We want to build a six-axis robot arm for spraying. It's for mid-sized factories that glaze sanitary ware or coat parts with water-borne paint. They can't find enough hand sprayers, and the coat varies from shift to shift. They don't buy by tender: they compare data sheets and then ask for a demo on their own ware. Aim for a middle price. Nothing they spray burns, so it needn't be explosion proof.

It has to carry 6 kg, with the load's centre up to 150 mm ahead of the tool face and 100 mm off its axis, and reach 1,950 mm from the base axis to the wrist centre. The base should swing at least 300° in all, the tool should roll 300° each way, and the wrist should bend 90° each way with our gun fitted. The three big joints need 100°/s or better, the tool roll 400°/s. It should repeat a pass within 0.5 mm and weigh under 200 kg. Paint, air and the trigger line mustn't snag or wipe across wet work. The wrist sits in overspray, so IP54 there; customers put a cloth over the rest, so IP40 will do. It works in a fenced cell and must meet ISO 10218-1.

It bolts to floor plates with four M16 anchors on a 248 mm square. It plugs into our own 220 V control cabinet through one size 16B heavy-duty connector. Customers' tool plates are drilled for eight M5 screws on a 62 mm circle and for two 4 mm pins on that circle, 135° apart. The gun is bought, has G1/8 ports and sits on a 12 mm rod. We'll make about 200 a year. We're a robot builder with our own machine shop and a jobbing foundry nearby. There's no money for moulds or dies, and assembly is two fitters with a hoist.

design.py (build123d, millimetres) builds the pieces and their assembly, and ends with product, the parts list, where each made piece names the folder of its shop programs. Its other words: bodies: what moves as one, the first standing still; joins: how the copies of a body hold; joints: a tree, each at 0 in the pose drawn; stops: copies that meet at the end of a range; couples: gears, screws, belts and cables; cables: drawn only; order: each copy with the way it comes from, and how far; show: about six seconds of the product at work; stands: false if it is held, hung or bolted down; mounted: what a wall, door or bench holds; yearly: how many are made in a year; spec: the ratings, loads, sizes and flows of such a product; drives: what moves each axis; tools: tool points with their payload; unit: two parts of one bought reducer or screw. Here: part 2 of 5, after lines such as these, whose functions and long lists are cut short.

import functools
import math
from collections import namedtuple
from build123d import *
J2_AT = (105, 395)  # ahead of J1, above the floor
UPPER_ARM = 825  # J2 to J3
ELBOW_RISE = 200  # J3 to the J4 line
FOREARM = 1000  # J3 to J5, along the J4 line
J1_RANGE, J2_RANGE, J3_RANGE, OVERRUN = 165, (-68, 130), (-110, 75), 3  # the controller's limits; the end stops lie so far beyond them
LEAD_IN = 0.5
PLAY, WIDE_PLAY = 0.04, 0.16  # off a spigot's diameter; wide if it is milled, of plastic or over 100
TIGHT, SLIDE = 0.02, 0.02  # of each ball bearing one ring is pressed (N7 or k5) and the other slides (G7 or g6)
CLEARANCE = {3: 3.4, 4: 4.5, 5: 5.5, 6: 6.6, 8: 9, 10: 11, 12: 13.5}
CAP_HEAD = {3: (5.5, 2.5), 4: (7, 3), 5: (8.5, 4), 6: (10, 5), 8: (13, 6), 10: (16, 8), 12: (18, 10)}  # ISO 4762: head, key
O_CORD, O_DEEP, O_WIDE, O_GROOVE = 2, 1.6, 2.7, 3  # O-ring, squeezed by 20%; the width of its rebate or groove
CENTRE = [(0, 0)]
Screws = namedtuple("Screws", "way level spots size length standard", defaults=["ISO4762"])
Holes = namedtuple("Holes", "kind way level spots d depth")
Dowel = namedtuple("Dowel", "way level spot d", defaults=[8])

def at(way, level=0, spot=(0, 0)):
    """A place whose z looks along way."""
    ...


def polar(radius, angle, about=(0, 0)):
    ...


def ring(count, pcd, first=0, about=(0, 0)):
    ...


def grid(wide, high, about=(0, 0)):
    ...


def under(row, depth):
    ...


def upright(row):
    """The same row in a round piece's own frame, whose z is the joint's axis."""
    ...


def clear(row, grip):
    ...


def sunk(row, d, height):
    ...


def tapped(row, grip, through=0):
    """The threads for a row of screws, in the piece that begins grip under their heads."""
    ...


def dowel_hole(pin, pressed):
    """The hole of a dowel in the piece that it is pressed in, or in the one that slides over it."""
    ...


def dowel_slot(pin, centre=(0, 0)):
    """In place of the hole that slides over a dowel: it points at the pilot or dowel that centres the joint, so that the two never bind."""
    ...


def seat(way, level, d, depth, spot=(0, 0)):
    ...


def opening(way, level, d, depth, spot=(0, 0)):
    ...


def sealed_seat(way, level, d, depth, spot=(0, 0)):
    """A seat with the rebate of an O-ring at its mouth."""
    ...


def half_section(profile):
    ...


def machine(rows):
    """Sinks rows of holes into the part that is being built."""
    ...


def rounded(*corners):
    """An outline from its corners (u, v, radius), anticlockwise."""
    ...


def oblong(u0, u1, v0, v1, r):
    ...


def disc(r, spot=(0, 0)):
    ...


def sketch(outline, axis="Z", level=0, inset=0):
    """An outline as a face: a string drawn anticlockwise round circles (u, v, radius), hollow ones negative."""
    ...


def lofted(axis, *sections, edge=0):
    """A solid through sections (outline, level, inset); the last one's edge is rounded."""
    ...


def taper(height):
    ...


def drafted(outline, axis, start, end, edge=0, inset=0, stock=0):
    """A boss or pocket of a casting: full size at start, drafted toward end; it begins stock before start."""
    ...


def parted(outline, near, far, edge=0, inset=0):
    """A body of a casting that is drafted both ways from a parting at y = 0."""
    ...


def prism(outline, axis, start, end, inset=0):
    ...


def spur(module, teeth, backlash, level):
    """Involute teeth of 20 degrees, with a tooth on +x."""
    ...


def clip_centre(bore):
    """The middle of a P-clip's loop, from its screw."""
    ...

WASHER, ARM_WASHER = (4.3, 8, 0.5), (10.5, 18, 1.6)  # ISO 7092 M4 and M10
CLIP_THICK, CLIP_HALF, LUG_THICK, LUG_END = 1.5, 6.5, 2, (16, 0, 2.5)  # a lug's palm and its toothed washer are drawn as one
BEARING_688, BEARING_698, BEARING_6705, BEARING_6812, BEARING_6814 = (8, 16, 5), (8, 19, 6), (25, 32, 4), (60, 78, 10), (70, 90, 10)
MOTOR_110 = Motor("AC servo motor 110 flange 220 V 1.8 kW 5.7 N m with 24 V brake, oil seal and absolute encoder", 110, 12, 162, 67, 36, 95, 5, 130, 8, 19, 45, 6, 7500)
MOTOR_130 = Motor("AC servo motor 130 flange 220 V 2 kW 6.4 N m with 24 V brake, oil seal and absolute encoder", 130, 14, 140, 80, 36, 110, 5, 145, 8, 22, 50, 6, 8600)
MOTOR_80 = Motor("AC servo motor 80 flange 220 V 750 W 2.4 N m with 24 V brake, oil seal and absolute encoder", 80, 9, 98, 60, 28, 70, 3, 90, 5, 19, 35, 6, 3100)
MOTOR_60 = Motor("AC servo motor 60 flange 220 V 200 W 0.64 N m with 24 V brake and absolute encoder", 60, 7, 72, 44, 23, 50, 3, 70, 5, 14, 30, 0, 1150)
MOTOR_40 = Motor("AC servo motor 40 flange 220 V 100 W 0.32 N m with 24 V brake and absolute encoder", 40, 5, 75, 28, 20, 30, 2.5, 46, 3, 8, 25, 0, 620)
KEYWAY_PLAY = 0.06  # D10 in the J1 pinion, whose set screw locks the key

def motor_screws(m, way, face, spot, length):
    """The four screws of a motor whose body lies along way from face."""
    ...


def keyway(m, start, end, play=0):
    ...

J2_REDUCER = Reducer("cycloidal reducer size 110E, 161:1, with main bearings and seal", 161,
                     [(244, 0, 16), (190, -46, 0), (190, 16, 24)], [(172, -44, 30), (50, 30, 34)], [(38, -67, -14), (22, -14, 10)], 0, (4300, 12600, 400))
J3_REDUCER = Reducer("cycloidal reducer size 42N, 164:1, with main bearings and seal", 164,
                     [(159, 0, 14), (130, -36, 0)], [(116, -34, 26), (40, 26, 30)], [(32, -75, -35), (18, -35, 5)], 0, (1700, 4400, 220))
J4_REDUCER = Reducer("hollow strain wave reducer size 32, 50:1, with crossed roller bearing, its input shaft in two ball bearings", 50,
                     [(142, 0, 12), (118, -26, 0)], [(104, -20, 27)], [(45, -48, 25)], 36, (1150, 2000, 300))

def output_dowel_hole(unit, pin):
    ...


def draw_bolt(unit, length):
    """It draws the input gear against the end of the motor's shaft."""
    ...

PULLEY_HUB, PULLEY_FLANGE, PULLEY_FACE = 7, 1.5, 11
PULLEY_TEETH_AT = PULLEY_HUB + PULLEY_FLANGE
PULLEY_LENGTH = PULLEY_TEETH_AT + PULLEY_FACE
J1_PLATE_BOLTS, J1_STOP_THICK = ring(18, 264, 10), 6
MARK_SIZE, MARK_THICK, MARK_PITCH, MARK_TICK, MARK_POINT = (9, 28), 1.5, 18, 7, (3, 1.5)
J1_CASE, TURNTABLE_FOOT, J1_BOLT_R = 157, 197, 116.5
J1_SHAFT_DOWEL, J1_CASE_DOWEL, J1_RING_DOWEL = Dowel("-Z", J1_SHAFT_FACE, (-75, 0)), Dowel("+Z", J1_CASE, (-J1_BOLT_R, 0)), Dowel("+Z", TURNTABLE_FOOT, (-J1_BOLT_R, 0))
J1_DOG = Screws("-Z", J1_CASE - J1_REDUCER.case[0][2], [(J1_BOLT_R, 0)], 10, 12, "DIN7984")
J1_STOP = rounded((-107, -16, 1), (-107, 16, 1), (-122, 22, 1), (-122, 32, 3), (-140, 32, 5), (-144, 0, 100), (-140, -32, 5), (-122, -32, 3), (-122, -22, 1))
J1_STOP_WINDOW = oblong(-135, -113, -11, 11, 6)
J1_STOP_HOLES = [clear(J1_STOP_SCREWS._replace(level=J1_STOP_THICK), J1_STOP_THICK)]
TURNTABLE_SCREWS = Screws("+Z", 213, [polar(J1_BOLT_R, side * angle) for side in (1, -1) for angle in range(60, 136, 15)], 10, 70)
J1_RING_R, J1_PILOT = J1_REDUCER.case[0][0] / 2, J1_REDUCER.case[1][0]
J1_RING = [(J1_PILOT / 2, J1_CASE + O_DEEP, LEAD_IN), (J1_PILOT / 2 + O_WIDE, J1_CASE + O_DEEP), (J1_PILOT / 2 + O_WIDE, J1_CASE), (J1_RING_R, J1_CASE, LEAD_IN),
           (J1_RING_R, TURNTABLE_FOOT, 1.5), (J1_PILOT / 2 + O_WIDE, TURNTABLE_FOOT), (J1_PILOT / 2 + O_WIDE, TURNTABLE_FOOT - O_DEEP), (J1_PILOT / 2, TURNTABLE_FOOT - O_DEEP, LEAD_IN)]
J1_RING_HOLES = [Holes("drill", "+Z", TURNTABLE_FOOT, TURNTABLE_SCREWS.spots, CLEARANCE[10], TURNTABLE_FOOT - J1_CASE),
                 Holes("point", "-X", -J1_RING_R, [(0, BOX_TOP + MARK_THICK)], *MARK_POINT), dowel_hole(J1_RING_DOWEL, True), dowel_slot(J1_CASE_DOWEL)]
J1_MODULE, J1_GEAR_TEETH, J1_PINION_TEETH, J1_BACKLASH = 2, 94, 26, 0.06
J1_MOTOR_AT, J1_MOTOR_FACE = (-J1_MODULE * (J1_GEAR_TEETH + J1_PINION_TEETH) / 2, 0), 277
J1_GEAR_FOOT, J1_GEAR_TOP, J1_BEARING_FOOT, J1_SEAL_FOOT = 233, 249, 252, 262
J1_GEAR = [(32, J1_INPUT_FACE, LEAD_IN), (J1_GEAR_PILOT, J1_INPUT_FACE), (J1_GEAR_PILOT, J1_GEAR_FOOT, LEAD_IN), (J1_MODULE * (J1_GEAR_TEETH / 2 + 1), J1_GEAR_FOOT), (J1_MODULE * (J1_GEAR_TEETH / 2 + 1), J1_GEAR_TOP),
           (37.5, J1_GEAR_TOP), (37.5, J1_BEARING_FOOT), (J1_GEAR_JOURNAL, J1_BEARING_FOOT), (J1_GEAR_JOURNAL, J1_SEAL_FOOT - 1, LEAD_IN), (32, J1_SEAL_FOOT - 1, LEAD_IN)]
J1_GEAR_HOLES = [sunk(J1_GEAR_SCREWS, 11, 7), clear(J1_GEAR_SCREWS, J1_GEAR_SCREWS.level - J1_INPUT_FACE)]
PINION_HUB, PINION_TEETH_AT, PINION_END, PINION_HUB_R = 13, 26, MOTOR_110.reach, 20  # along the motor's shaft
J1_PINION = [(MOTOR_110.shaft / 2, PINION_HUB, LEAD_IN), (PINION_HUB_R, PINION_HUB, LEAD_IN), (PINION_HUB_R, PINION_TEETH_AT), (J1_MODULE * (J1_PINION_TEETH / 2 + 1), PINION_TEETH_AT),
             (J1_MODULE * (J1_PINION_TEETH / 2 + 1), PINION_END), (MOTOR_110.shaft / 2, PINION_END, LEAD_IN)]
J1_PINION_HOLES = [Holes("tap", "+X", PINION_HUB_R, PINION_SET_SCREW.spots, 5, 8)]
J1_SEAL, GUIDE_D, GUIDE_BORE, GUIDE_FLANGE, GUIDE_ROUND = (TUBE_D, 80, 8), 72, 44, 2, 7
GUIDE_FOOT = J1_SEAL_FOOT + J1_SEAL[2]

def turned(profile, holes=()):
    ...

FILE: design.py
def j1_stop_blank():
    with BuildSketch() as blank:
        add(sketch(J1_STOP))
        add(sketch(J1_STOP_WINDOW), mode=Mode.SUBTRACT)
        with Locations(*[polar(J1_BOLT_R, side * (J1_RANGE + OVERRUN)) for side in (1, -1)]):
            Circle(CAP_HEAD[J1_DOG.size][0] / 2, mode=Mode.SUBTRACT)
    return blank.sketch


def make_j1_stop():
    with BuildPart() as part:
        extrude(j1_stop_blank(), J1_STOP_THICK)
        machine(J1_STOP_HOLES)
    return part.part


def make_j1_ring():
    return turned(J1_RING, J1_RING_HOLES)


def cut_teeth(module, teeth, backlash, start, end):
    """Cuts the gaps of a spur gear into the blank that is being built."""
    rim = Solid.make_cylinder(module * (teeth / 2 + 2), end - start, Plane((0, 0, start)))
    add(rim.cut(Solid.extrude(spur(module, teeth, backlash, start), (0, 0, end - start))), mode=Mode.SUBTRACT)


def make_j1_gear():
    with BuildPart() as part:
        revolve(half_section(J1_GEAR))
        cut_teeth(J1_MODULE, J1_GEAR_TEETH, J1_BACKLASH, J1_GEAR_FOOT, J1_GEAR_TOP)
        machine(J1_GEAR_HOLES)
    return part.part


def make_j1_pinion():
    with BuildPart() as part:
        revolve(half_section(J1_PINION))
        cut_teeth(J1_MODULE, J1_PINION_TEETH, J1_BACKLASH, PINION_TEETH_AT, PINION_END)
        keyway(MOTOR_110, PINION_HUB, PINION_END, KEYWAY_PLAY)
        machine(J1_PINION_HOLES)
    return part.part


# ---------------------------------------------------------------- Turntable

TABLE_R = J1_RING_R + 3  # 3 more, for a wall outside the counterbores
TABLE_TOP, DOME_R, DOME_TOP, TABLE_BOSS_R, TABLE_BOSS_TOP = 222, 106, 260, 53, 275
CHAMBER_R, CHAMBER_TOP, PINION_ROOM_R, PINION_ROOM_FLOOR = 98.5, 252, 31, 229
SHOULDER_R, J2_FACE, J2_FLOOR, J2_PAD_R, J2_MOTOR_FACE = 132, -72, -20, 94, 4
WEB_BACK, WEB_POCKET, WEB_FACE = -57, -64, -70
J2_UNIT = at("-Y", J2_FACE, J2_AT)
J2_MOTOR = at("-Y", J2_MOTOR_FACE, J2_AT)
J2_PILOT, J2_FLANGE = J2_REDUCER.case[1][0], J2_REDUCER.case[0][2]
J2_BOLTS = (12, 224, 15)
PEDESTAL = rounded((50, 205, 6), (146, 205, 10), (156, 236, 40), (222, 338, 20), (120, 380, 10), (50, 300, 10))
NOSE = oblong(62, 151, 204, TABLE_TOP + 3, 6)
WEB = rounded((-109, 210, 6), (70, 210, 6), (70, 440, 6), (-14, 440, 6), (-52, 386, 150), (-109, 294, 20))
WEB_RECESS = rounded((-97, 230, 6), (-6, 230, 6), (-6, 316, 6), (-33, 352, 30), (-33, 398, 3), (-97, 291, 12))
WEB_WINDOW = oblong(-62, -2, 262, 300, 16)
WEB_PADS = [((-65, 361), (-34, 346)), ((-94, 298), (-73, 286))]
BUFFER_AT, BUFFER_D, BUFFER_HIGH = (-34, 312), 20, 14
MOTOR_PAD_UNDER = 263
MOTOR_PAD = oblong(J1_MOTOR_AT[0] - 57, J1_MOTOR_AT[0] + 57, MOTOR_PAD_UNDER, J1_MOTOR_FACE + 4, 4)
MOTOR_PAD_FOOT = oblong(-112, J1_MOTOR_AT[0] + 56, DOME_TOP - 9, 268, 3)  # where it stands on the dome
MOTOR_PAD_CUT = rounded((-190, -80, 11), (-111, -80, 11), (-111, WEB_BACK + 1, 2), (-61, WEB_BACK + 1, 11), (-61, 70, 11), (-190, 70, 11))  # runs out behind the web, so that no fin is left
PINION_BULGE = oblong(-158, -80, 222, 272, 12)
GUSSET = [(oblong(60, 76, 250, 300, 5), 0, 0), (oblong(61.5, 74.5, 250, 262, 3.5), 66, 0)]
J1_MOTOR_SCREWS = motor_screws(MOTOR_110, "+Z", J1_MOTOR_FACE, J1_MOTOR_AT, 25)
J2_CASE_SCREWS = Screws("-Y", J2_FACE - J2_FLANGE, ring(*J2_BOLTS, J2_AT), 10, 35)
J2_MOTOR_SCREWS = motor_screws(MOTOR_130, "+Y", J2_MOTOR_FACE, J2_AT, 25)
J2_DRAW_BOLT = draw_bolt(J2_REDUCER, 40)
J2_PLUGS = Screws("+Y", J2_MOTOR_FACE, ring(2, 160, 90, J2_AT), 10, 10, "ISO4026")  # grease in and out
J1_PLUGS = Screws("+Z", DOME_TOP, [(-20, 76), (20, 76)], 8, 8, "ISO4026")  # they let the air out
J1_INLET = Screws("-Y", -117, [(44, 210)], 8, 8, "ISO4026")  # under the spur gear
NOSE_SCREW = Screws("+X", 149, [(0, 216)], 6, 10)  # blanks the thread of a hose bracket
LIFTING_EYE = Screws("+Z", J2_AT[1] + SHOULDER_R - 3, [(J2_AT[0], -26)], 12, 20)  # the seat of an M12 eye bolt, over the centre of the folded arm
TABLE_CLIP_BORE, TABLE_CLIP_AT, TABLE_CLIP_FOOT = 26, (-53, -48), 272  # holds the harness above J1
TABLE_CLIP = at("+Z", TABLE_CLIP_FOOT, TABLE_CLIP_AT)
TABLE_CLIP_SCREW = Screws("+Z", TABLE_CLIP_FOOT + CLIP_THICK, [TABLE_CLIP_AT], 5, 10)
LEAD_CLIP_BORE = 20  # holds the leads of the J1 and J2 motors above J1
LEAD_CLIP_SCREW = Screws("+Y", J2_MOTOR_FACE + CLIP_THICK, [(J2_AT[0] - 75, J2_AT[1] - 41)], 5, 10)
LEAD_CLIP = at("+Y", J2_MOTOR_FACE, LEAD_CLIP_SCREW.spots[0]) * Rot(0, 0, 180)
TABLE_EARTH_SCREW = Screws("+Y", J2_MOTOR_FACE + LUG_THICK, [(J2_AT[0] - 80, J2_AT[1])], 5, 10)
TURNTABLE_HOLES = {
    "-Z": [seat("-Z", TURNTABLE_FOOT, J1_PILOT, 7), seat("-Z", CHAMBER_TOP, BEARING_6814[1] + SLIDE, J1_SEAL_FOOT - CHAMBER_TOP),
           seat("-Z", J1_SEAL_FOOT, J1_SEAL[1], J1_SEAL[2] + GUIDE_FLANGE), seat("-Z", GUIDE_FOOT + GUIDE_FLANGE, GUIDE_D, 6), dowel_hole(J1_RING_DOWEL, False)],
    "crown": [sunk(LIFTING_EYE, 32, 4), tapped(LIFTING_EYE, 0)],
    "+X": [sunk(NOSE_SCREW, 12, 4), tapped(NOSE_SCREW, 0)],
    "+Z": [sunk(TURNTABLE_SCREWS, 18, 14), clear(TURNTABLE_SCREWS, TURNTABLE_SCREWS.level - TURNTABLE_FOOT), *sealed_seat("+Z", J1_MOTOR_FACE, MOTOR_110.pilot, 6, J1_MOTOR_AT),
           opening("+Z", J1_MOTOR_FACE - 6, 2 * PINION_ROOM_R, 10, J1_MOTOR_AT), tapped(J1_MOTOR_SCREWS._replace(spots=J1_MOTOR_SCREWS.spots[1:3]), MOTOR_110.flange, 15),
           tapped(J1_MOTOR_SCREWS._replace(spots=J1_MOTOR_SCREWS.spots[::3]), MOTOR_110.flange), Holes("tap", "+Z", DOME_TOP + 2, J1_PLUGS.spots, 8, 11), tapped(TABLE_CLIP_SCREW, CLIP_THICK)],
    "-Y": [*sealed_seat("-Y", J2_FACE, J2_PILOT, 46 + O_DEEP, J2_AT), tapped(J2_CASE_SCREWS, J2_FLANGE),
           Holes("tap", "-Y", WEB_FACE, [*WEB_PADS[0], *WEB_PADS[1], BUFFER_AT], 6, WEB_BACK - WEB_FACE), sunk(J1_INLET, 13, 6), tapped(J1_INLET, 0, 32)],
    "+Y": [*sealed_seat("+Y", J2_MOTOR_FACE, MOTOR_130.pilot, 6, J2_AT), opening("+Y", J2_MOTOR_FACE - 6, 46, J2_MOTOR_FACE - 6 - J2_FLOOR, J2_AT),
           tapped(J2_MOTOR_SCREWS, MOTOR_130.flange), Holes("tap", "+Y", J2_MOTOR_FACE, J2_PLUGS.spots, 10, J2_MOTOR_FACE - J2_FLOOR), tapped(TABLE_EARTH_SCREW, LUG_THICK),
           tapped(LEAD_CLIP_SCREW, CLIP_THICK)]}
J2_CASE_HOLES = Holes("drill", "+Z", J2_FLANGE, ring(*J2_BOLTS), CLEARANCE[10], J2_FLANGE)


def turntable_body(stock=0):
    with BuildPart() as part:
        add(drafted(WEB, "Y", WEB_BACK, WEB_FACE, 3))
        add(drafted(WEB_RECESS, "Y", WEB_FACE - 1, WEB_POCKET, 2), mode=Mode.SUBTRACT)
        for pad in [*[[(*spot, 9) for spot in pair] for pair in WEB_PADS], disc(11, BUFFER_AT)]:
            add(drafted(pad, "Y", WEB_BACK, WEB_FACE))
        add(drafted(WEB_WINDOW, "Y", WEB_FACE - 1, WEB_BACK + 1), mode=Mode.SUBTRACT)
        with BuildSketch(Plane.XZ) as table:
            Polygon((0, TURNTABLE_FOOT - 2 * stock), (TABLE_R, TURNTABLE_FOOT - 2 * stock), (TABLE_R, TABLE_TOP), (DOME_R + 1, TABLE_TOP + 2), (DOME_R, DOME_TOP - 2),
                    (TABLE_BOSS_R + 1, DOME_TOP + 2), (TABLE_BOSS_R, TABLE_BOSS_TOP - 6), (TABLE_BOSS_R - 10, TABLE_BOSS_TOP), (0, TABLE_BOSS_TOP + 2), align=None)
            fillet([v for v in table.vertices() if v.X > 1 and v.Y > TABLE_TOP - 1], 3)
        revolve()
        add(parted(NOSE, -92, 92, 3))
        add(parted(PEDESTAL, WEB_FACE + 2, 2, 3))
        add(parted(disc(SHOULDER_R, J2_AT), J2_FACE - stock, 2))
        add(drafted(disc(J2_PAD_R, J2_AT), "Y", 0, J2_MOTOR_FACE + stock))
        add(parted(MOTOR_PAD, WEB_BACK - 1, 58, 2))
        add(parted(MOTOR_PAD_FOOT, WEB_BACK - 1, 56, 2))
        add(parted(PINION_BULGE, -39, 39, 9))
        add(drafted(disc(8, TABLE_CLIP_AT), "Z", DOME_TOP - 2, TABLE_CLIP_FOOT))
        add(lofted("Y", *GUSSET))
        add(drafted(disc(J2_PILOT / 2 - 2.5, J2_AT), "Y", J2_FACE, J2_FLOOR, 3, stock=stock), mode=Mode.SUBTRACT)
    return part.part


def turntable_room(past=0):
    """The gear chamber."""
    with BuildPart() as part:
        add(lofted("Z", (disc(CHAMBER_R), TURNTABLE_FOOT - past, 0), (disc(CHAMBER_R), CHAMBER_TOP, 0), edge=2))
        add(prism(disc(PINION_ROOM_R, J1_MOTOR_AT), "Z", PINION_ROOM_FLOOR, J1_MOTOR_FACE - 15))
    return part.part


def make_turntable():
    with BuildPart() as part:
        add(turntable_body())
        add(turntable_room(), mode=Mode.SUBTRACT)
        add(prism(MOTOR_PAD_CUT, "Z", J1_MOTOR_FACE, J1_MOTOR_FACE + 8), mode=Mode.SUBTRACT)
        machine(sum(TURNTABLE_HOLES.values(), []))
    return part.part


def buffer():
    with BuildPart() as part:
        add(lofted("Z", (disc(BUFFER_D / 2), 0, 0), (disc(BUFFER_D / 2), BUFFER_HIGH, 1), edge=4))
        Cylinder(3, 10, align=(Align.CENTER, Align.CENTER, Align.MAX))
    return part.part


# ---------------------------------------------------------------- Upper arm: origin on J2, z toward J3

ARM_LOW_R, ARM_TOP_R, ARM_WALL = 95, 74, 10
ARM_BACK, ARM_FLOOR, ARM_RIBS, ARM_PADS, ARM_RIM, ARM_COVER_FACE = -102, -117, -132, -124, -156, -174
ARM = [(0, 0, ARM_LOW_R), (6070.5, 555, -6000), (0, UPPER_ARM, ARM_TOP_R), (-1842, 466, -1800)]
ARM_RIM_INSET = taper(ARM_RIM - ARM_BACK)
J3_BOSS = -100
ARM_GAP = oblong(-42, 60, -130, -40, 8)  # where the cables enter
# From one reducer's rim to the other's the arm is a closed box behind the cable trough; thick cheeks in the trough carry its bending on into both hubs
ARM_BOX = [(78.5, 110, 8), ARM[1], (65, 757, 8), (0, UPPER_ARM, -83), (-56, 750, 8), ARM[3], (-67.5, 116, 8), (0, 0, -124)]
ARM_HOLLOW = [(67, 187, 14), ARM[1], (58, 727, 14), (-46, 727, 14), ARM[3], (-49, 187, 14)]
ARM_CHEEKS = [rounded((82, -10, 3), (110, -10, 3), (110, 300, 3), (68, 300, 3), (61, 140, 100), (65, 70, 100)),
              rounded((-86.5, -10, 3), (-58, 70, 100), (-44, 140, 100), (-41, 300, 3), (-110, 300, 3), (-110, -10, 3)),
              rounded((63, 650, 3), (110, 650, 3), (110, 835, 3), (64, 835, 3), (51, 780, 60), (51, 725, 60)),
              rounded((-43, 650, 3), (-38, 725, 60), (-45, 780, 60), (-64, 835, 3), (-110, 835, 3), (-110, 650, 3))]
ARM_BOX_BACK, ARM_BOX_WALL, ARM_BOX_INSET = -76, 6.5, 2
ARM_CORE_HOLES, ARM_CORE_HOLE_D = [(12, 250), (12, 466), (12, 675)], 40
HOLD_DOWN = [(x + side * 10, z + 8) for x, z in ARM_CORE_HOLES for side in (-1, 1)]  # for the screws that hold it on the machine
LEDGE_TOP, LEDGE_FROM, LEDGE_TO, LEDGE_BACK = 400, -32, 60, -62  # milled square to the line from J2 to J3, for a level
# End stops: cast horns with polyurethane rings meet the turntable's web and pedestal, and the underside of the elbow's beam
STOP_HORNS, HORN_D, HORN_END, STOP_RING_D, STOP_RING_HIGH = [(-40, 160.7), (54, 159.6), (24, 649)], 30, -58, 40, 17
J3_LUG_HALF, J3_LUG_TOP, J3_STOP_RADII = 13, -96, (64, 82)  # the lug that ends the forearm's way up: half its angle
J3_LUG = rounded(*[(*polar(r, 270 + side * J3_LUG_HALF, (0, UPPER_ARM)), 2) for r, side in ((65, -1), (96, -1), (96, 1), (65, 1))])
J2_DOWEL, J3_DOWEL = Dowel("-Y", ARM_BACK, (0, 62)), Dowel("-Y", J3_BOSS, (0, UPPER_ARM - 44))
ARM_GRIP = 16
J2_ARM_SCREWS = Screws("-Y", ARM_BACK - ARM_GRIP - ARM_WASHER[2], [polar(r, group + turn) for group in (30, 150, 270) for r, turn in ((68, -17), (68, 0), (68, 17), (48, 0))], 10, 35)
J3_ARM_SCREWS = Screws("-Y", J3_BOSS - ARM_GRIP - ARM_WASHER[2], ring(9, 88, 90, (0, UPPER_ARM)), 10, 30)
ARM_COVER_SCREWS = Screws("-Y", ARM_RIM - 7, [(-77, 50), (84, 46), (-54, 746), (63, 744)], 5, 16)
STRAP_LEVELS, STRAP_AT, STRAP_PITCH, STRAP_SIZE, STRAP_THICK = (300, 632), 11, 88, (100, 14), 4  # they squeeze harness and conduit onto a rib
STRAP_SCREWS = Screws("-Y", ARM_RIM - STRAP_THICK, [(STRAP_AT + side * STRAP_PITCH / 2, z) for z in STRAP_LEVELS for side in (-1, 1)], 5, 16, "ISO7380")
# Above the lower clamp, a clip on a lug of the trough's wall squeezes the bush that grips the tool's lines at their fixed end
LINE_BUSH_D, LINE_CLIP_AT, LINE_LUG_R = 20, (50, 335), 7
LINE_CLIP_SCREW = Screws("-Y", ARM_RIBS - CLIP_THICK, [LINE_CLIP_AT], 5, 10)
LINE_CLIP = at("-Y", ARM_RIBS, LINE_CLIP_AT) * Rot(0, 0, 180)
ARM_BUSH = LINE_CLIP * Pos(clip_centre(LINE_BUSH_D)) * at("+Y", CLIP_HALF)  # its collar lies under the clip
ARM_EARTH_SCREW = Screws("-Y", ARM_PADS - LUG_THICK, [(0, UPPER_ARM)], 5, 10)
J2_SEATS, J3_SEATS = (row._replace(level=under(row, ARM_WASHER[2])) for row in (J2_ARM_SCREWS, J3_ARM_SCREWS))
UPPER_ARM_HOLES = {
    "hold": [Holes("drill", "+Y", ARM_BOX_BACK, HOLD_DOWN, CLEARANCE[6], ARM_BOX_WALL)],
    "+Y": [seat("+Y", ARM_BACK, J2_REDUCER.output[1][0], 5), seat("+Y", J3_BOSS, J3_REDUCER.output[1][0], 5, (0, UPPER_ARM)), dowel_slot(J2_DOWEL), dowel_slot(J3_DOWEL, (0, UPPER_ARM))],
    "-Y": [sunk(J2_SEATS, ARM_WASHER[1] + 1, 7), clear(J2_SEATS, ARM_GRIP), sunk(J3_SEATS, ARM_WASHER[1] + 1, 9), clear(J3_SEATS, ARM_GRIP),
           tapped(ARM_COVER_SCREWS, 7), tapped(STRAP_SCREWS, STRAP_THICK), tapped(LINE_CLIP_SCREW, CLIP_THICK), tapped(ARM_EARTH_SCREW, LUG_THICK)]}
J2_OUTPUT_THREADS = Holes("blind tap", "+Z", J2_REDUCER.output[0][2], J2_ARM_SCREWS.spots, 10, 22)
J3_OUTPUT_THREADS = Holes("blind tap", "+Z", J3_REDUCER.output[0][2], ring(9, 88, 90), 10, 18)
J3_OUTPUT_DOWEL = output_dowel_hole(J3_REDUCER, J3_DOWEL._replace(spot=(0, J3_DOWEL.spot[1] - UPPER_ARM)))


def upper_arm_body(stock=0):
    mouth = ARM_RIM_INSET + ARM_WALL
    floor = mouth + taper(ARM_FLOOR - 3 - ARM_RIM)
    with BuildPart() as part:
        add(drafted(ARM, "Y", ARM_BACK - 2, ARM_RIM - stock))
        with BuildPart(mode=Mode.SUBTRACT):  # the trough, less its ribs and bosses
            add(lofted("Y", (ARM, ARM_RIM - stock - 1, mouth - taper(stock + 1)), (ARM, ARM_FLOOR - 3, floor), (ARM, ARM_FLOOR, floor + 3)))
            for z in STRAP_LEVELS:
                add(drafted([(-70, z, 5), (90, z, 5)], "Y", ARM_FLOOR, ARM_RIBS, stock=1), mode=Mode.SUBTRACT)
            add(drafted([(x, LINE_CLIP_AT[1], LINE_LUG_R) for x in (LINE_CLIP_AT[0], ARM_LOW_R)], "Y", ARM_FLOOR, ARM_RIBS, stock=1), mode=Mode.SUBTRACT)
            for spot in ARM_COVER_SCREWS.spots + STRAP_SCREWS.spots:
                add(drafted(disc(8, spot), "Y", ARM_FLOOR, ARM_RIM - stock - 2, stock=2), mode=Mode.SUBTRACT)
            for cheek in ARM_CHEEKS:
                add(drafted(cheek, "Y", ARM_FLOOR, ARM_RIM - stock - 2, stock=2), mode=Mode.SUBTRACT)
        add(drafted(ARM_BOX, "Y", ARM_BACK - 2, ARM_BOX_BACK, 4, ARM_BOX_INSET))
        add(drafted(oblong(LEDGE_FROM, LEDGE_TO, LEDGE_TOP - 6, LEDGE_TOP + 2, 3), "Y", ARM_BOX_BACK, LEDGE_BACK, stock=1))
        add(drafted(J3_LUG, "Y", ARM_BACK - 2, J3_LUG_TOP, stock=1))
        for spot in STOP_HORNS:
            add(drafted(disc(HORN_D / 2 + 2, spot), "Y", ARM_BOX_BACK, HORN_END, stock=1))
        for spot, r, boss, level in (((0, 0), 88, 88, ARM_BACK), ((0, UPPER_ARM), 66, 60, J3_BOSS)):
            add(drafted(disc(r, spot), "Y", ARM_FLOOR, ARM_PADS, stock=1))
            add(drafted(disc(boss, spot), "Y", ARM_BACK - 2, level + stock))
        add(drafted(ARM_GAP, "Y", ARM_RIM, ARM_PADS, stock=stock + 1), mode=Mode.SUBTRACT)
    return part.part


def upper_arm_room(past=0):
    """The hollow of the box; past: how far it runs on out of its three core holes."""
    near, far, side = ARM_FLOOR + ARM_BOX_WALL, ARM_BOX_BACK - ARM_BOX_WALL, ARM_BOX_INSET + ARM_BOX_WALL + 0.5
    with BuildPart() as part:
        add(lofted("Y", (ARM_HOLLOW, near, side + 3), (ARM_HOLLOW, near + 3, side), (ARM_HOLLOW, far - 3, side), (ARM_HOLLOW, far, side + 3)))
        for spot in ARM_CORE_HOLES:
            add(prism(disc(ARM_CORE_HOLE_D / 2, spot), "Y", ARM_FLOOR - past, ARM_BACK))
    return part.part


def make_upper_arm():
    with BuildPart() as part:
        add(upper_arm_body())
        add(upper_arm_room(), mode=Mode.SUBTRACT)
        add(prism(oblong(LEDGE_FROM - 5, LEDGE_TO + 5, LEDGE_TOP, LEDGE_TOP + 10, 1), "Y", ARM_BOX_BACK + 1, LEDGE_BACK + 1), mode=Mode.SUBTRACT)
        with BuildSketch(Plane.XZ.offset(-HORN_END)):
            with Locations(*STOP_HORNS):
                Circle(STOP_RING_D / 2)
                Circle(HORN_D / 2, mode=Mode.SUBTRACT)
        extrude(amount=STOP_RING_HIGH, mode=Mode.SUBTRACT)
        machine(sum(UPPER_ARM_HOLES.values(), []))
    return part.part


def harness_clamp_blank():
    with BuildSketch() as blank:
        SlotOverall(*STRAP_SIZE)
        with GridLocations(STRAP_PITCH, 0, 2, 1):
            Circle(CLEARANCE[5] / 2, mode=Mode.SUBTRACT)
    return blank.sketch


def make_harness_clamp():
    with BuildPart() as part:
        extrude(harness_clamp_blank(), STRAP_THICK)
    return part.part


COVER_WALL, ARM_COVER_SKIRT, ARM_COVER_BEVEL = 4.5, 6, 8
ARM_LOW_WINDOW = rounded((58, -120, 6), (58, -72, 20), (77, -20, 80), (66, 121, 30), (-48, 121, 30), (-72, -30, 60), (-42, -66, 10), (-42, -120, 6))
ARM_TOP_RECESS, ARM_RECESS_FLOOR = [(0, UPPER_ARM - 3, 53), (-16, 732, 14), (29, 732, 14)], -164
ARM_TOP_WINDOW = rounded((-24, 721, 10), (39, 721, 10), (43, 782, 10), (-33, 764, 8))
ARM_PANEL = [(0, 288, 8), (36, 288, 8), (36, 700, 8), (-14, 700, 8), (-1504, 400, -1496)]
ARM_BADGE = [(21, 2.5), (9.5, -2)]  # ring on the elbow's axis: radius, height
ARM_COVER_HOLES = [sunk(ARM_COVER_SCREWS, 10.5, ARM_COVER_SCREWS.level - ARM_COVER_FACE + 1), clear(ARM_COVER_SCREWS, 7),
                   Holes("drill", "-Y", ARM_COVER_FACE, grid(62, 60, (15, 214)), 4, COVER_WALL),  # for the rating plate
                   Holes("mill", "-Y", ARM_COVER_FACE, [(11, 148)], 12, 1), Holes("mill", "-Y", ARM_COVER_FACE + 2, [(11, 694)], 12, 1)]


def arm_cover_room(stock=0):
    face, edge = ARM_COVER_FACE, ARM_RIM_INSET + taper(ARM_COVER_SKIRT)
    with BuildPart() as part:
        add(lofted("Y", (ARM, ARM_RIM + stock + 1, ARM_RIM_INSET + COVER_WALL - taper(stock)), (ARM, ARM_RIM - ARM_COVER_SKIRT + 1, edge + COVER_WALL),
                   (ARM, face + COVER_WALL, edge + ARM_COVER_BEVEL + 2), edge=2.5))
        add(drafted(ARM_TOP_RECESS, "Y", face, ARM_RECESS_FLOOR + COVER_WALL, inset=-COVER_WALL - 0.5), mode=Mode.SUBTRACT)
        add(drafted(ARM_PANEL, "Y", face, face + COVER_WALL + 2, inset=-COVER_WALL), mode=Mode.SUBTRACT)
        for spot in ARM_COVER_SCREWS.spots:
            add(drafted(disc(9.5, spot), "Y", face, ARM_RIM + stock + 1), mode=Mode.SUBTRACT)
    return part.part

def arm_cover_body(stock=0):
    face, edge = ARM_COVER_FACE, ARM_RIM_INSET + taper(ARM_COVER_SKIRT)
    with BuildPart() as part:
        add(lofted("Y", (ARM, ARM_RIM + stock, ARM_RIM_INSET - taper(stock)), (ARM, ARM_RIM - ARM_COVER_SKIRT, edge), (ARM, face, edge + ARM_COVER_BEVEL), edge=4))
        add(drafted(ARM_TOP_RECESS, "Y", face - 1, ARM_RECESS_FLOOR, 2), mode=Mode.SUBTRACT)
        add(lofted("Y", (ARM_PANEL, face - 1, -1), (ARM_PANEL, face + 2, 2)), mode=Mode.SUBTRACT)
        add(lofted("Y", (disc(ARM_BADGE[0][0], (0, UPPER_ARM)), ARM_RECESS_FLOOR + 1, 0), (disc(ARM_BADGE[0][0], (0, UPPER_ARM)), ARM_RECESS_FLOOR - ARM_BADGE[0][1], 2)))
        add(lofted("Y", (disc(ARM_BADGE[1][0], (0, UPPER_ARM)), ARM_RECESS_FLOOR - 3, 0), (disc(ARM_BADGE[1][0], (0, UPPER_ARM)), ARM_RECESS_FLOOR - 0.5, 1)), mode=Mode.SUBTRACT)
        for window in (ARM_LOW_WINDOW, ARM_TOP_WINDOW):
            add(drafted(window, "Y", face - 1, ARM_RIM + stock + 1), mode=Mode.SUBTRACT)
    return part.part


def make_arm_cover():
    with BuildPart() as part:
        add(arm_cover_body())
        add(arm_cover_room(), mode=Mode.SUBTRACT)
        machine(ARM_COVER_HOLES)
    return part.part


# ---------------------------------------------------------------- Elbow housing: origin on J3, x along the forearm

J4_AT = (0, ELBOW_RISE)
ELBOW_R, ELBOW_WALL, J3_FACE, J3_FLOOR, J3_PAD, J3_MOTOR_FACE = 82, 7, -74, -11, 41, 8
BEAM_NEAR, BEAM_FAR = -72, 6
HEAD_BACK, HEAD_FRONT, HEAD_HALF, HEAD_PAD, BULKHEAD, J4_FACE = 198, 349, 80, 194, 311, 326
J3_UNIT, J3_MOTOR = at("-Y", J3_FACE), at("-Y", J3_MOTOR_FACE)
J3_PILOT, J3_FLANGE, J3_BOLTS = J3_REDUCER.case[1][0], J3_REDUCER.case[0][2], (12, 147, 15)
J4_UNIT = at("+X", J4_FACE, J4_AT)
J4_PILOT, J4_FLANGE, J4_BOLTS = J4_REDUCER.case[1][0], J4_REDUCER.case[0][2], (12, 131, 15)
J4_BELT_CENTRES, J4_MOTOR_FACE = 112.8, 266  # belt 400-5M
J4_MOTOR_ANGLE = -68
J4_MOTOR_AT = polar(J4_BELT_CENTRES, J4_MOTOR_ANGLE, J4_AT)
J4_MOTOR = at("+X", J4_MOTOR_FACE, J4_MOTOR_AT)
J4_MOTOR_PULLEY = J4_MOTOR * Pos(0, 0, 12)
J4_BELT_AT = J4_MOTOR_FACE + 12 + PULLEY_TEETH_AT + PULLEY_FACE / 2
J4_INPUT_PULLEY = at("+X", J4_BELT_AT - PULLEY_FACE / 2 - PULLEY_TEETH_AT, J4_AT)
MOTOR_CASE = rounded((J4_MOTOR_FACE - 4, 57, 6), (316, 57, 6), (326, 100, 20), (326, 150, 6), (J4_MOTOR_FACE - 4, 150, 6))
J4_MOTOR_CUT = [(J4_MOTOR_FACE - 8, 50), (J4_MOTOR_FACE - 8, 125.6)]  # the way of the mill that faces it
CHIN = oblong(283, HEAD_FRONT + 4, 120, 175, 5)
REAR_MOUTH, REAR_COVER_D, REAR_COVER_THICK = 106, 130, 3
HARNESS_AT, HARNESS_BORE, HARNESS_RING_D, HARNESS_RING_THICK = (237, 92), 34, 56, 6
J3_LEAD_AT, J3_LEAD_BORE = (140, 25), 28
J3_MOTOR_RING = 74  # the O-ring under the motor's flange
ACCESS_AT, ACCESS_SIZE, ACCESS_PITCH, ACCESS_THICK = (317, 141), (64, 40), (55, 31), 1.5
# The near window looks on the J4 belt's span, to gauge it; a second on the far side opens on the motor's pulley, to loop it on
BELT_HATCH_AT, BELT_HATCH_FACE, WINDOW_DEEP = (J4_BELT_AT, 97), HEAD_HALF + 1, 17
ACCESS_WINDOW = oblong(ACCESS_AT[0] - 29, BULKHEAD + 3, ACCESS_AT[1] - 11, ACCESS_AT[1] + 11, 6)
BELT_TUNNEL = rounded((274, -65, 3), (BULKHEAD + 5, -65, 3), (BULKHEAD + 5, -56, 3), (BULKHEAD - 3, -48, 6), (BULKHEAD - 3, -24, 3), (274, -24, 3))
NOSE_ROOM = [*[(oblong(270, BULKHEAD - 5, 59, 132, 8), y, 0) for y in (-2, -25)], (oblong(262, 280, 66, 132, 8), -62, 0)]  # keeps the wall even behind the beam's bevel
BELT_HATCH = oblong(BELT_HATCH_AT[0] - 14, BELT_HATCH_AT[0] + 14, BELT_HATCH_AT[1] - 22, BELT_HATCH_AT[1] + 22, 6)
HATCH_PAD = oblong(BELT_HATCH_AT[0] - 21, BELT_HATCH_AT[0] + 21, BELT_HATCH_AT[1] - 33, BELT_HATCH_AT[1] + 35, 4)
HATCH_SCREWS = Screws("+Y", BELT_HATCH_FACE + ACCESS_THICK, grid(*ACCESS_PITCH[::-1], BELT_HATCH_AT), 4, 8, "ISO7380")
# A steel dog under three screws of the J3 case meets the lug on the upper arm
J3_STOP_HIGH, J3_STOP_GRIP, J3_STOP_ANGLES = 14, 5, (66, 270 - J3_LUG_HALF + J3_RANGE[0] - OVERRUN)
J3_STOP_SCREWS = Screws("-Y", J3_FACE - J3_FLANGE - J3_STOP_GRIP, ring(*J3_BOLTS)[2:5], 6, 30)
J3_STOP_SEATS = J3_STOP_SCREWS._replace(way="+Z", level=J3_STOP_GRIP)
J3_STOP_HOLES = [sunk(J3_STOP_SEATS, 10.5, J3_STOP_HIGH - J3_STOP_GRIP), clear(J3_STOP_SEATS, J3_STOP_GRIP)]
J3_CASE_SCREWS = Screws("-Y", J3_FACE - J3_FLANGE, [spot for spot in ring(*J3_BOLTS) if spot not in J3_STOP_SCREWS.spots], 6, 25)
J3_MOTOR_SCREWS = motor_screws(MOTOR_80, "+Y", J3_MOTOR_FACE, (0, 0), 20)
J3_DRAW_BOLT = draw_bolt(J3_REDUCER, 60)
J3_PLUGS = Screws("+Y", BEAM_FAR, ring(2, 106, 90), 8, 8, "ISO4026")
J4_CASE_SCREWS = Screws("+X", J4_FACE + J4_FLANGE, ring(*J4_BOLTS, J4_AT), 5, 20)
# M4 in holes of 5.5, on small washers: the motor slides 0.5 in and 1 out to set the belt, which is looped on before the pilot enters
J4_MOTOR_SCREWS = motor_screws(MOTOR_60, "-X", J4_MOTOR_FACE - WASHER[2], polar(J4_BELT_CENTRES + 0.25, J4_MOTOR_ANGLE, J4_AT), 16)._replace(size=4)
REAR_COVER_SCREWS = Screws("-X", HEAD_PAD - REAR_COVER_THICK, ring(6, 119, 0, J4_AT), 4, 12, "ISO7380")
HARNESS_RING_SCREWS = Screws("-Y", BEAM_NEAR - HARNESS_RING_THICK - 1, ring(4, 47, 45, HARNESS_AT), 3, 12, "ISO7380")
ACCESS_SCREWS = Screws("-Y", -HEAD_HALF - 1 - ACCESS_THICK, grid(*ACCESS_PITCH, ACCESS_AT), 4, 8, "ISO7380")
ELBOW_EARTH_SCREW = Screws("+Y", BEAM_FAR + LUG_THICK, [(70, -12)], 5, 10)
ELBOW_HOLES = {
    "-Y": [*sealed_seat("-Y", J3_FACE, J3_PILOT, 36 + O_DEEP), tapped(J3_CASE_SCREWS._replace(spots=ring(*J3_BOLTS)), J3_FLANGE), Holes("point", "-Y", -HEAD_HALF, [(HEAD_FRONT - 5, ELBOW_RISE)], *MARK_POINT),
           opening("-Y", BEAM_NEAR - 1, HARNESS_BORE + 4, ELBOW_WALL + 1, HARNESS_AT), tapped(HARNESS_RING_SCREWS, HARNESS_RING_THICK, ELBOW_WALL + 1), tapped(ACCESS_SCREWS, ACCESS_THICK)],
    "+Y": [seat("+Y", J3_MOTOR_FACE, MOTOR_80.pilot, 4), opening("+Y", J3_MOTOR_FACE - 4, 38, J3_MOTOR_FACE - 4 - J3_FLOOR), tapped(J3_MOTOR_SCREWS, MOTOR_80.flange),
           Holes("tap", "+Y", BEAM_FAR, J3_PLUGS.spots, 8, BEAM_FAR - J3_FLOOR), Holes("groove", "+Y", J3_MOTOR_FACE, CENTRE, J3_MOTOR_RING + O_CORD, O_DEEP),
           tapped(ELBOW_EARTH_SCREW, LUG_THICK), tapped(HATCH_SCREWS, ACCESS_THICK)],
    "+X": [opening("+X", HEAD_FRONT, 146, HEAD_FRONT - J4_FACE, J4_AT), seat("+X", J4_FACE, J4_PILOT, J4_FACE - BULKHEAD, J4_AT), tapped(J4_CASE_SCREWS, J4_FLANGE)],
    "-X": [tapped(J4_MOTOR_SCREWS, MOTOR_60.flange + WASHER[2], 10), tapped(REAR_COVER_SCREWS, REAR_COVER_THICK, 14)]}
J3_CASE_HOLES = Holes("drill", "+Z", J3_FLANGE, ring(*J3_BOLTS), CLEARANCE[6], J3_FLANGE)
J4_CASE_HOLES = Holes("drill", "+Z", J4_FLANGE, ring(*J4_BOLTS), CLEARANCE[5], J4_FLANGE)


def beam_outline(nose, rise):
    """The side of the beam; nose: how far its front is bevelled back; rise."""
    return rounded((10, -110 + rise, 30), (213, 28 + rise, 200), (310 - 0.7 * nose, 50 + rise / 3, 14), (330 - nose, 98, 30), (330 - nose, 170, 14),
                   (HEAD_BACK + 3, 170, 14), (HEAD_BACK + 3, 118, 4), (150, 78, 100), (-30, 34, 16))


def head_outline(top, shoulder):
    """The box across the J4 line."""
    return rounded((-HEAD_HALF, 156, 12), (-48, 133, 20), (0, 131, 300), (HEAD_HALF, 134, 14), (HEAD_HALF, top - 3, shoulder), (0, top, 60), (-HEAD_HALF, top - 3, shoulder))


HEAD = [(head_outline(291, 42), HEAD_BACK), (head_outline(289, 52), 280), (head_outline(283, 76), HEAD_FRONT + 4)]


def elbow_body(stock=0):
    with BuildPart() as part:
        add(Solid.make_loft([sketch(outline, "X", level).outer_wire() for outline, level in HEAD]))
        add(parted(oblong(HEAD_BACK, HEAD_FRONT + 20, 0, 2 * ELBOW_RISE, 10), -HEAD_HALF - 10, HEAD_HALF + 10), mode=Mode.INTERSECT)
        add(lofted("Y", (beam_outline(0, 0), 0, 0), (beam_outline(0, 0), -24, taper(24)), (beam_outline(40, 8), BEAM_NEAR, taper(BEAM_NEAR)), edge=3))
        add(drafted(beam_outline(0, 0), "Y", 0, BEAM_FAR, 2))
        add(parted(disc(ELBOW_R), J3_FACE - stock, BEAM_FAR))
        add(drafted(oblong(-J3_PAD, J3_PAD, -J3_PAD, J3_PAD, 8), "Y", 0, J3_MOTOR_FACE + stock))
        add(drafted(MOTOR_CASE, "Y", 0, 78, 3, 0.5))
        add(drafted(HATCH_PAD, "Y", 74, BELT_HATCH_FACE + stock))
        add(parted(CHIN, -HEAD_HALF - 1 - stock, HEAD_HALF + 1 + stock))
        pad = disc(REAR_COVER_D / 2 + 1, J4_AT)  # its rim is cast with a bevel, which leaves no square edge when it is faced
        add(lofted("X", (pad, HEAD_PAD - stock, 1 + stock), (pad, HEAD_PAD + 1, 0), (pad, HEAD_BACK + 4, 0)))
        add(drafted(disc(HARNESS_RING_D / 2 + 1, HARNESS_AT), "Y", BEAM_NEAR + 2, BEAM_NEAR - 1 - stock))
        add(drafted(disc(J3_PILOT / 2 - 2.5), "Y", J3_FACE, J3_FLOOR, 3, stock=stock), mode=Mode.SUBTRACT)
    return part.part


def elbow_room(past=0):
    """The hollow; past: how far it runs on out of its mouths."""
    with BuildPart() as part:
        add(Solid.make_loft([sketch(outline, "X", level, ELBOW_WALL).outer_wire() for outline, level in HEAD]))
        split(bisect_by=Plane.YZ.offset(HEAD_BACK + 9))
        split(bisect_by=Plane.YZ.offset(BULKHEAD), keep=Keep.BOTTOM)
        beam = rounded((88, -38, 8), (210, 43, 150), (281, 57, 8), (281, 165, 8), (HEAD_BACK + 12, 165, 6), (HEAD_BACK + 12, 112, 10), (152, 68, 100), (88, 52, 8))
        add(prism(beam, "Y", BEAM_NEAR + ELBOW_WALL, BEAM_FAR - ELBOW_WALL))
        add(prism(rounded((J4_MOTOR_FACE + 10, 66, 2), (BULKHEAD - 4, 66, 8), (BULKHEAD - 3, 160, 4), (J4_MOTOR_FACE + 10, 160, 4)), "Y", -26, 70))
        add(lofted("Y", *NOSE_ROOM))
        add(prism(BELT_TUNNEL, "Z", ACCESS_AT[1] - 13, ACCESS_AT[1] + 17))
        add(prism(disc(REAR_MOUTH / 2, J4_AT), "X", HEAD_PAD - past, HEAD_BACK + 12))
        add(prism(disc(J4_PILOT / 2 - 2.5, J4_AT), "X", BULKHEAD - 2, HEAD_FRONT + 4 + past))
        add(prism(disc(70.5, J4_AT), "X", J4_FACE + 2.5, HEAD_FRONT + 4 + past))
        add(prism(disc(MOTOR_60.pilot / 2 + 1.5, J4_MOTOR_AT), "X", J4_MOTOR_FACE - 5 - past, J4_MOTOR_FACE + 12))
        add(prism(disc(J3_LEAD_BORE / 2, J3_LEAD_AT), "Y", -3, BEAM_FAR + past))
    return part.part


def make_elbow_housing():
    with BuildPart() as part:
        add(elbow_body())
        add(elbow_room(), mode=Mode.SUBTRACT)
        split(bisect_by=Plane.YZ.offset(HEAD_FRONT), keep=Keep.BOTTOM)
        add(prism([(*spot, 8) for spot in J4_MOTOR_CUT], "Y", BEAM_FAR + 1, 90), mode=Mode.SUBTRACT)
        add(prism(ACCESS_WINDOW, "Y", -HEAD_HALF - 2, WINDOW_DEEP - HEAD_HALF), mode=Mode.SUBTRACT)
        add(prism(BELT_HATCH, "Y", HEAD_HALF + 2, HEAD_HALF - WINDOW_DEEP), mode=Mode.SUBTRACT)
        machine(sum(ELBOW_HOLES.values(), []))
    return part.part


def j3_stop_outline():
    (inner, outer), (start, end) = J3_STOP_RADII, J3_STOP_ANGLES
    with BuildSketch() as outline:
        with BuildLine():
            for r in J3_STOP_RADII:
                CenterArc((0, 0), r, start, end - start)
            for angle in J3_STOP_ANGLES:
                Line(polar(inner, angle), polar(outer, angle))
        make_face()
        fillet(outline.vertices(), 1)
    return outline.sketch


def make_j3_stop():
    with BuildPart() as part:
        extrude(j3_stop_outline(), J3_STOP_HIGH, (0, 0, 1))
        machine(J3_STOP_HOLES)
    return part.part


HOSE_GUIDE_BORE = 32
REAR_COVER = [(HOSE_GUIDE_BORE / 2, -8, 1.5), (20, -8, LEAD_IN), (20, 0), (REAR_COVER_D / 2, 0), (REAR_COVER_D / 2, REAR_COVER_THICK, LEAD_IN), (24, REAR_COVER_THICK), (22, 6), (HOSE_GUIDE_BORE / 2, 6, 1.5)]
REAR_COVER_HOLES = [Holes("drill", "+Z", REAR_COVER_THICK, ring(6, 119), CLEARANCE[4], REAR_COVER_THICK)]
HARNESS_RING = [(HARNESS_BORE / 2, -7, LEAD_IN), (HARNESS_BORE / 2 + 1.9, -7, LEAD_IN), (HARNESS_BORE / 2 + 1.9, 0), (HARNESS_RING_D / 2, 0), (HARNESS_RING_D / 2, HARNESS_RING_THICK, 1), (HARNESS_BORE / 2, HARNESS_RING_THICK, 2)]
HARNESS_RING_HOLES = [Holes("drill", "+Z", HARNESS_RING_THICK, ring(4, 47, 45), CLEARANCE[3], HARNESS_RING_THICK)]


def make_rear_cover():
    return turned(REAR_COVER, REAR_COVER_HOLES)


def make_harness_ring():
    return turned(HARNESS_RING, HARNESS_RING_HOLES)


def access_plate_blank():
    with BuildSketch() as blank:
        RectangleRounded(*ACCESS_SIZE, 3)
        with Locations(*grid(*ACCESS_PITCH)):
            Circle(CLEARANCE[4] / 2, mode=Mode.SUBTRACT)
    return blank.sketch


def make_access_plate():
    with BuildPart() as part:
        extrude(access_plate_blank(), ACCESS_THICK)
    return part.part


# ---------------------------------------------------------------- Neck: x along the J4 line, from J3

NECK_BACK, NECK_FRONT, NECK_R, NECK_WEB, NECK_MOUTH = HEAD_FRONT + 1, 552, 80, 367, 92
NECK_WAIST = [(361, NECK_R), (373, 68), (400, 58), (455, 54), (495, 56), (515, 64), (531, NECK_R - 1)]
NECK_ROOM = [(NECK_WEB + 3, 56), (400, 50.5), (455, 47), (495, 48.5), (515, 54), (530, 60)]
J4_OUTPUT_FACE = J4_FACE + J4_REDUCER.output[0][2]
J4_SLEEVE_D, J4_SLEEVE_BORE, J4_SLEEVE_END, J4_SLEEVE_FLANGE = 35, 32, 274, 5
J4_SLEEVE_SCREWS = Screws("+X", NECK_WEB + J4_SLEEVE_FLANGE, ring(3, 55, 18), 4, 12)
NECK_SCREWS = Screws("+X", NECK_WEB, ring(10, 76), 6, 25)
J4_DOWEL, FORK_DOWEL = Dowel("-X", J4_OUTPUT_FACE, (0, 38), 6), Dowel("+X", NECK_FRONT, (0, -54), 6)  # both are pressed into the neck on the bench
FORK_FLANGE = 14
FORK_SCREWS = Screws("+X", NECK_FRONT + FORK_FLANGE, [polar(53, side * angle) for side in (1, -1) for angle in (45, 65, 115, 135)], 6, 25)
NECK_MARKS, NECK_MARK_FLAT = [NECK_BACK + 5.5, NECK_FRONT - 11], 77.5
NECK_MARK_SCREWS = Screws("-Y", -NECK_MARK_FLAT - MARK_THICK, [(x, side * MARK_PITCH / 2) for x in NECK_MARKS for side in (1, -1)], 3, 6, "ISO7380")
NECK_HOLES = {
    "-X": [seat("-X", NECK_BACK, J4_REDUCER.output[0][0], J4_OUTPUT_FACE - NECK_BACK), seat("-X", J4_OUTPUT_FACE, J4_SLEEVE_D, NECK_WEB - J4_OUTPUT_FACE),
           Holes("tap", "-X", J4_OUTPUT_FACE, J4_SLEEVE_SCREWS.spots, 4, NECK_WEB - J4_OUTPUT_FACE), dowel_hole(J4_DOWEL, True)],
    "+X": [seat("+X", NECK_FRONT, NECK_MOUTH, NECK_FRONT - 530), opening("+X", NECK_WEB + 3, NECK_MOUTH - 1, 3), clear(NECK_SCREWS, NECK_WEB - J4_OUTPUT_FACE), tapped(FORK_SCREWS, FORK_FLANGE),
           dowel_hole(FORK_DOWEL, True)],
    "-Y": [tapped(NECK_MARK_SCREWS, MARK_THICK)]}
J4_OUTPUT_THREADS = Holes("blind tap", "+Z", J4_REDUCER.output[0][2], NECK_SCREWS.spots, 6, 13)
J4_SLEEVE = [(J4_SLEEVE_BORE / 2, J4_SLEEVE_END, LEAD_IN), ((J4_SLEEVE_D - WIDE_PLAY) / 2, J4_SLEEVE_END, LEAD_IN), ((J4_SLEEVE_D - WIDE_PLAY) / 2, NECK_WEB), (32, NECK_WEB),
             (32, J4_SLEEVE_SCREWS.level, LEAD_IN), (J4_SLEEVE_BORE / 2, J4_SLEEVE_SCREWS.level, 2)]
J4_SLEEVE_HOLES = [clear(upright(J4_SLEEVE_SCREWS), J4_SLEEVE_FLANGE)]


def neck_body(stock=0):
    with BuildPart() as part:
        with BuildSketch():
            with BuildLine():
                Spline(*NECK_WAIST)
                Polyline(NECK_WAIST[-1], (NECK_FRONT + stock, NECK_R - 1), (NECK_FRONT + stock, 0), (NECK_BACK - stock, 0), (NECK_BACK - stock, NECK_R), NECK_WAIST[0])
            make_face()
        revolve(axis=Axis.X)
    return part.part


def neck_room(past=0):
    back, front = J4_SLEEVE_D / 2 - 2.5, NECK_MOUTH / 2 - 2.5
    with BuildPart() as part:
        with BuildSketch():
            with BuildLine():
                Spline(*NECK_ROOM)
                Polyline(NECK_ROOM[-1], (NECK_ROOM[-1][0], front), (NECK_FRONT + past, front), (NECK_FRONT + past, 0), (NECK_BACK - past, 0), (NECK_BACK - past, back), (NECK_ROOM[0][0], back), NECK_ROOM[0])
            make_face()
            fillet([v for v in vertices() if v.Y > front + 1], 3)
        revolve(axis=Axis.X)
    return part.part


def neck_mark_flats():
    return [oblong(x - 6, x + 6, -30, 30, 5) for x in NECK_MARKS]


def make_neck():
    with BuildPart() as part:
        add(neck_body())
        add(neck_room(), mode=Mode.SUBTRACT)
        for flat in neck_mark_flats():
            add(prism(flat, "Y", -NECK_MARK_FLAT, -NECK_R - 1), mode=Mode.SUBTRACT)
        machine(sum(NECK_HOLES.values(), []))
    return part.part


def make_j4_sleeve():
    return turned(J4_SLEEVE, J4_SLEEVE_HOLES)


# ---------------------------------------------------------------- Fork: origin on J5, x along the J4 line

FORK_BACK = NECK_FRONT - FOREARM
FORK_GAP, PRONG_FLOOR, PRONG_PADS, PRONG_RIM, PRONG_COVER_FACE, PRONG_SKIRT, PRONG_WALL, PRONG_R = 45.5, 51, 52, 68, 90, 6, 5, 54
FORK_FLANGE_R, FORK_SPIGOT, FORK_BORE, ROOF_END = 64, 4, 60, -190
PRONG_FRONT = [(-219, -511, -500), (0, 0, PRONG_R), (-361, 76, 16)]  # arch, tip, crown
PRONG = [*PRONG_FRONT, (-420, 48, 9), (-408, -16, 9)]
PRONG_FACE = [(-219, -511, -514), (0, 0, PRONG_R - 13), (-359, 73, 7), (-396, 45, 5), (-386, -2, 5)]
FORK_SIDE = [*PRONG_FRONT, (-427, 79, -18), (FORK_BACK + 9, 53, 6), (FORK_BACK + 9, -21, 6)]
FORK_GUSSET = rounded((FORK_BACK + 4, -53, 5), (-340, -12, 3), (-340, 0, 3), (FORK_BACK + 4, 0, 5))
# The gap at the prongs, and at the parting, where the roof's underside follows the draft of its top
FORK_ROOM, FORK_RIDGE = (rounded((FORK_BACK + FORK_FLANGE, -85, 4), (75, -85, 4), (75, 100, 4), (ROOF_END, 100, 4), (ROOF_END, 69 + rise, 3), (-362, 87 + rise, 12), (-420, 55.5, 10),
                                 (FORK_BACK + FORK_FLANGE, 55.5, 1)) for rise in (0, taper(FORK_GAP)))
MOTOR_LINE = 44  # the wrist motors lie this far above the J4 line
J5_BELT_CENTRES, J6_BELT_CENTRES = 325, 237.5  # belts 750-5M and 575-5M
J5_MOTOR_AT, J6_MOTOR_AT = ((-math.sqrt(c ** 2 - MOTOR_LINE ** 2), MOTOR_LINE) for c in (J5_BELT_CENTRES, J6_BELT_CENTRES))
MOTOR_PLATE_THICK, MOTOR_SLIDE, PULLEY_FOOT = 5, 4, 64.5  # the teeth of the wrist's pulleys begin at PULLEY_FOOT
PULLEY_TOP = PULLEY_FOOT + PULLEY_LENGTH
# Each plate shuts its motor's window wherever it slides to, on a milled seat that runs all round the window
MOTOR_PLATE_CORNER, MOTOR_SEAT_PLAY = 12, 0.5
MotorPlate = namedtuple("MotorPlate", "motor way spot size pitch")
J5_PLATE = MotorPlate(MOTOR_60, "-Y", J5_MOTOR_AT, (98, 68), (82, 38))
J6_PLATE = MotorPlate(MOTOR_40, "+Y", J6_MOTOR_AT, (78, 48), (62, 26))
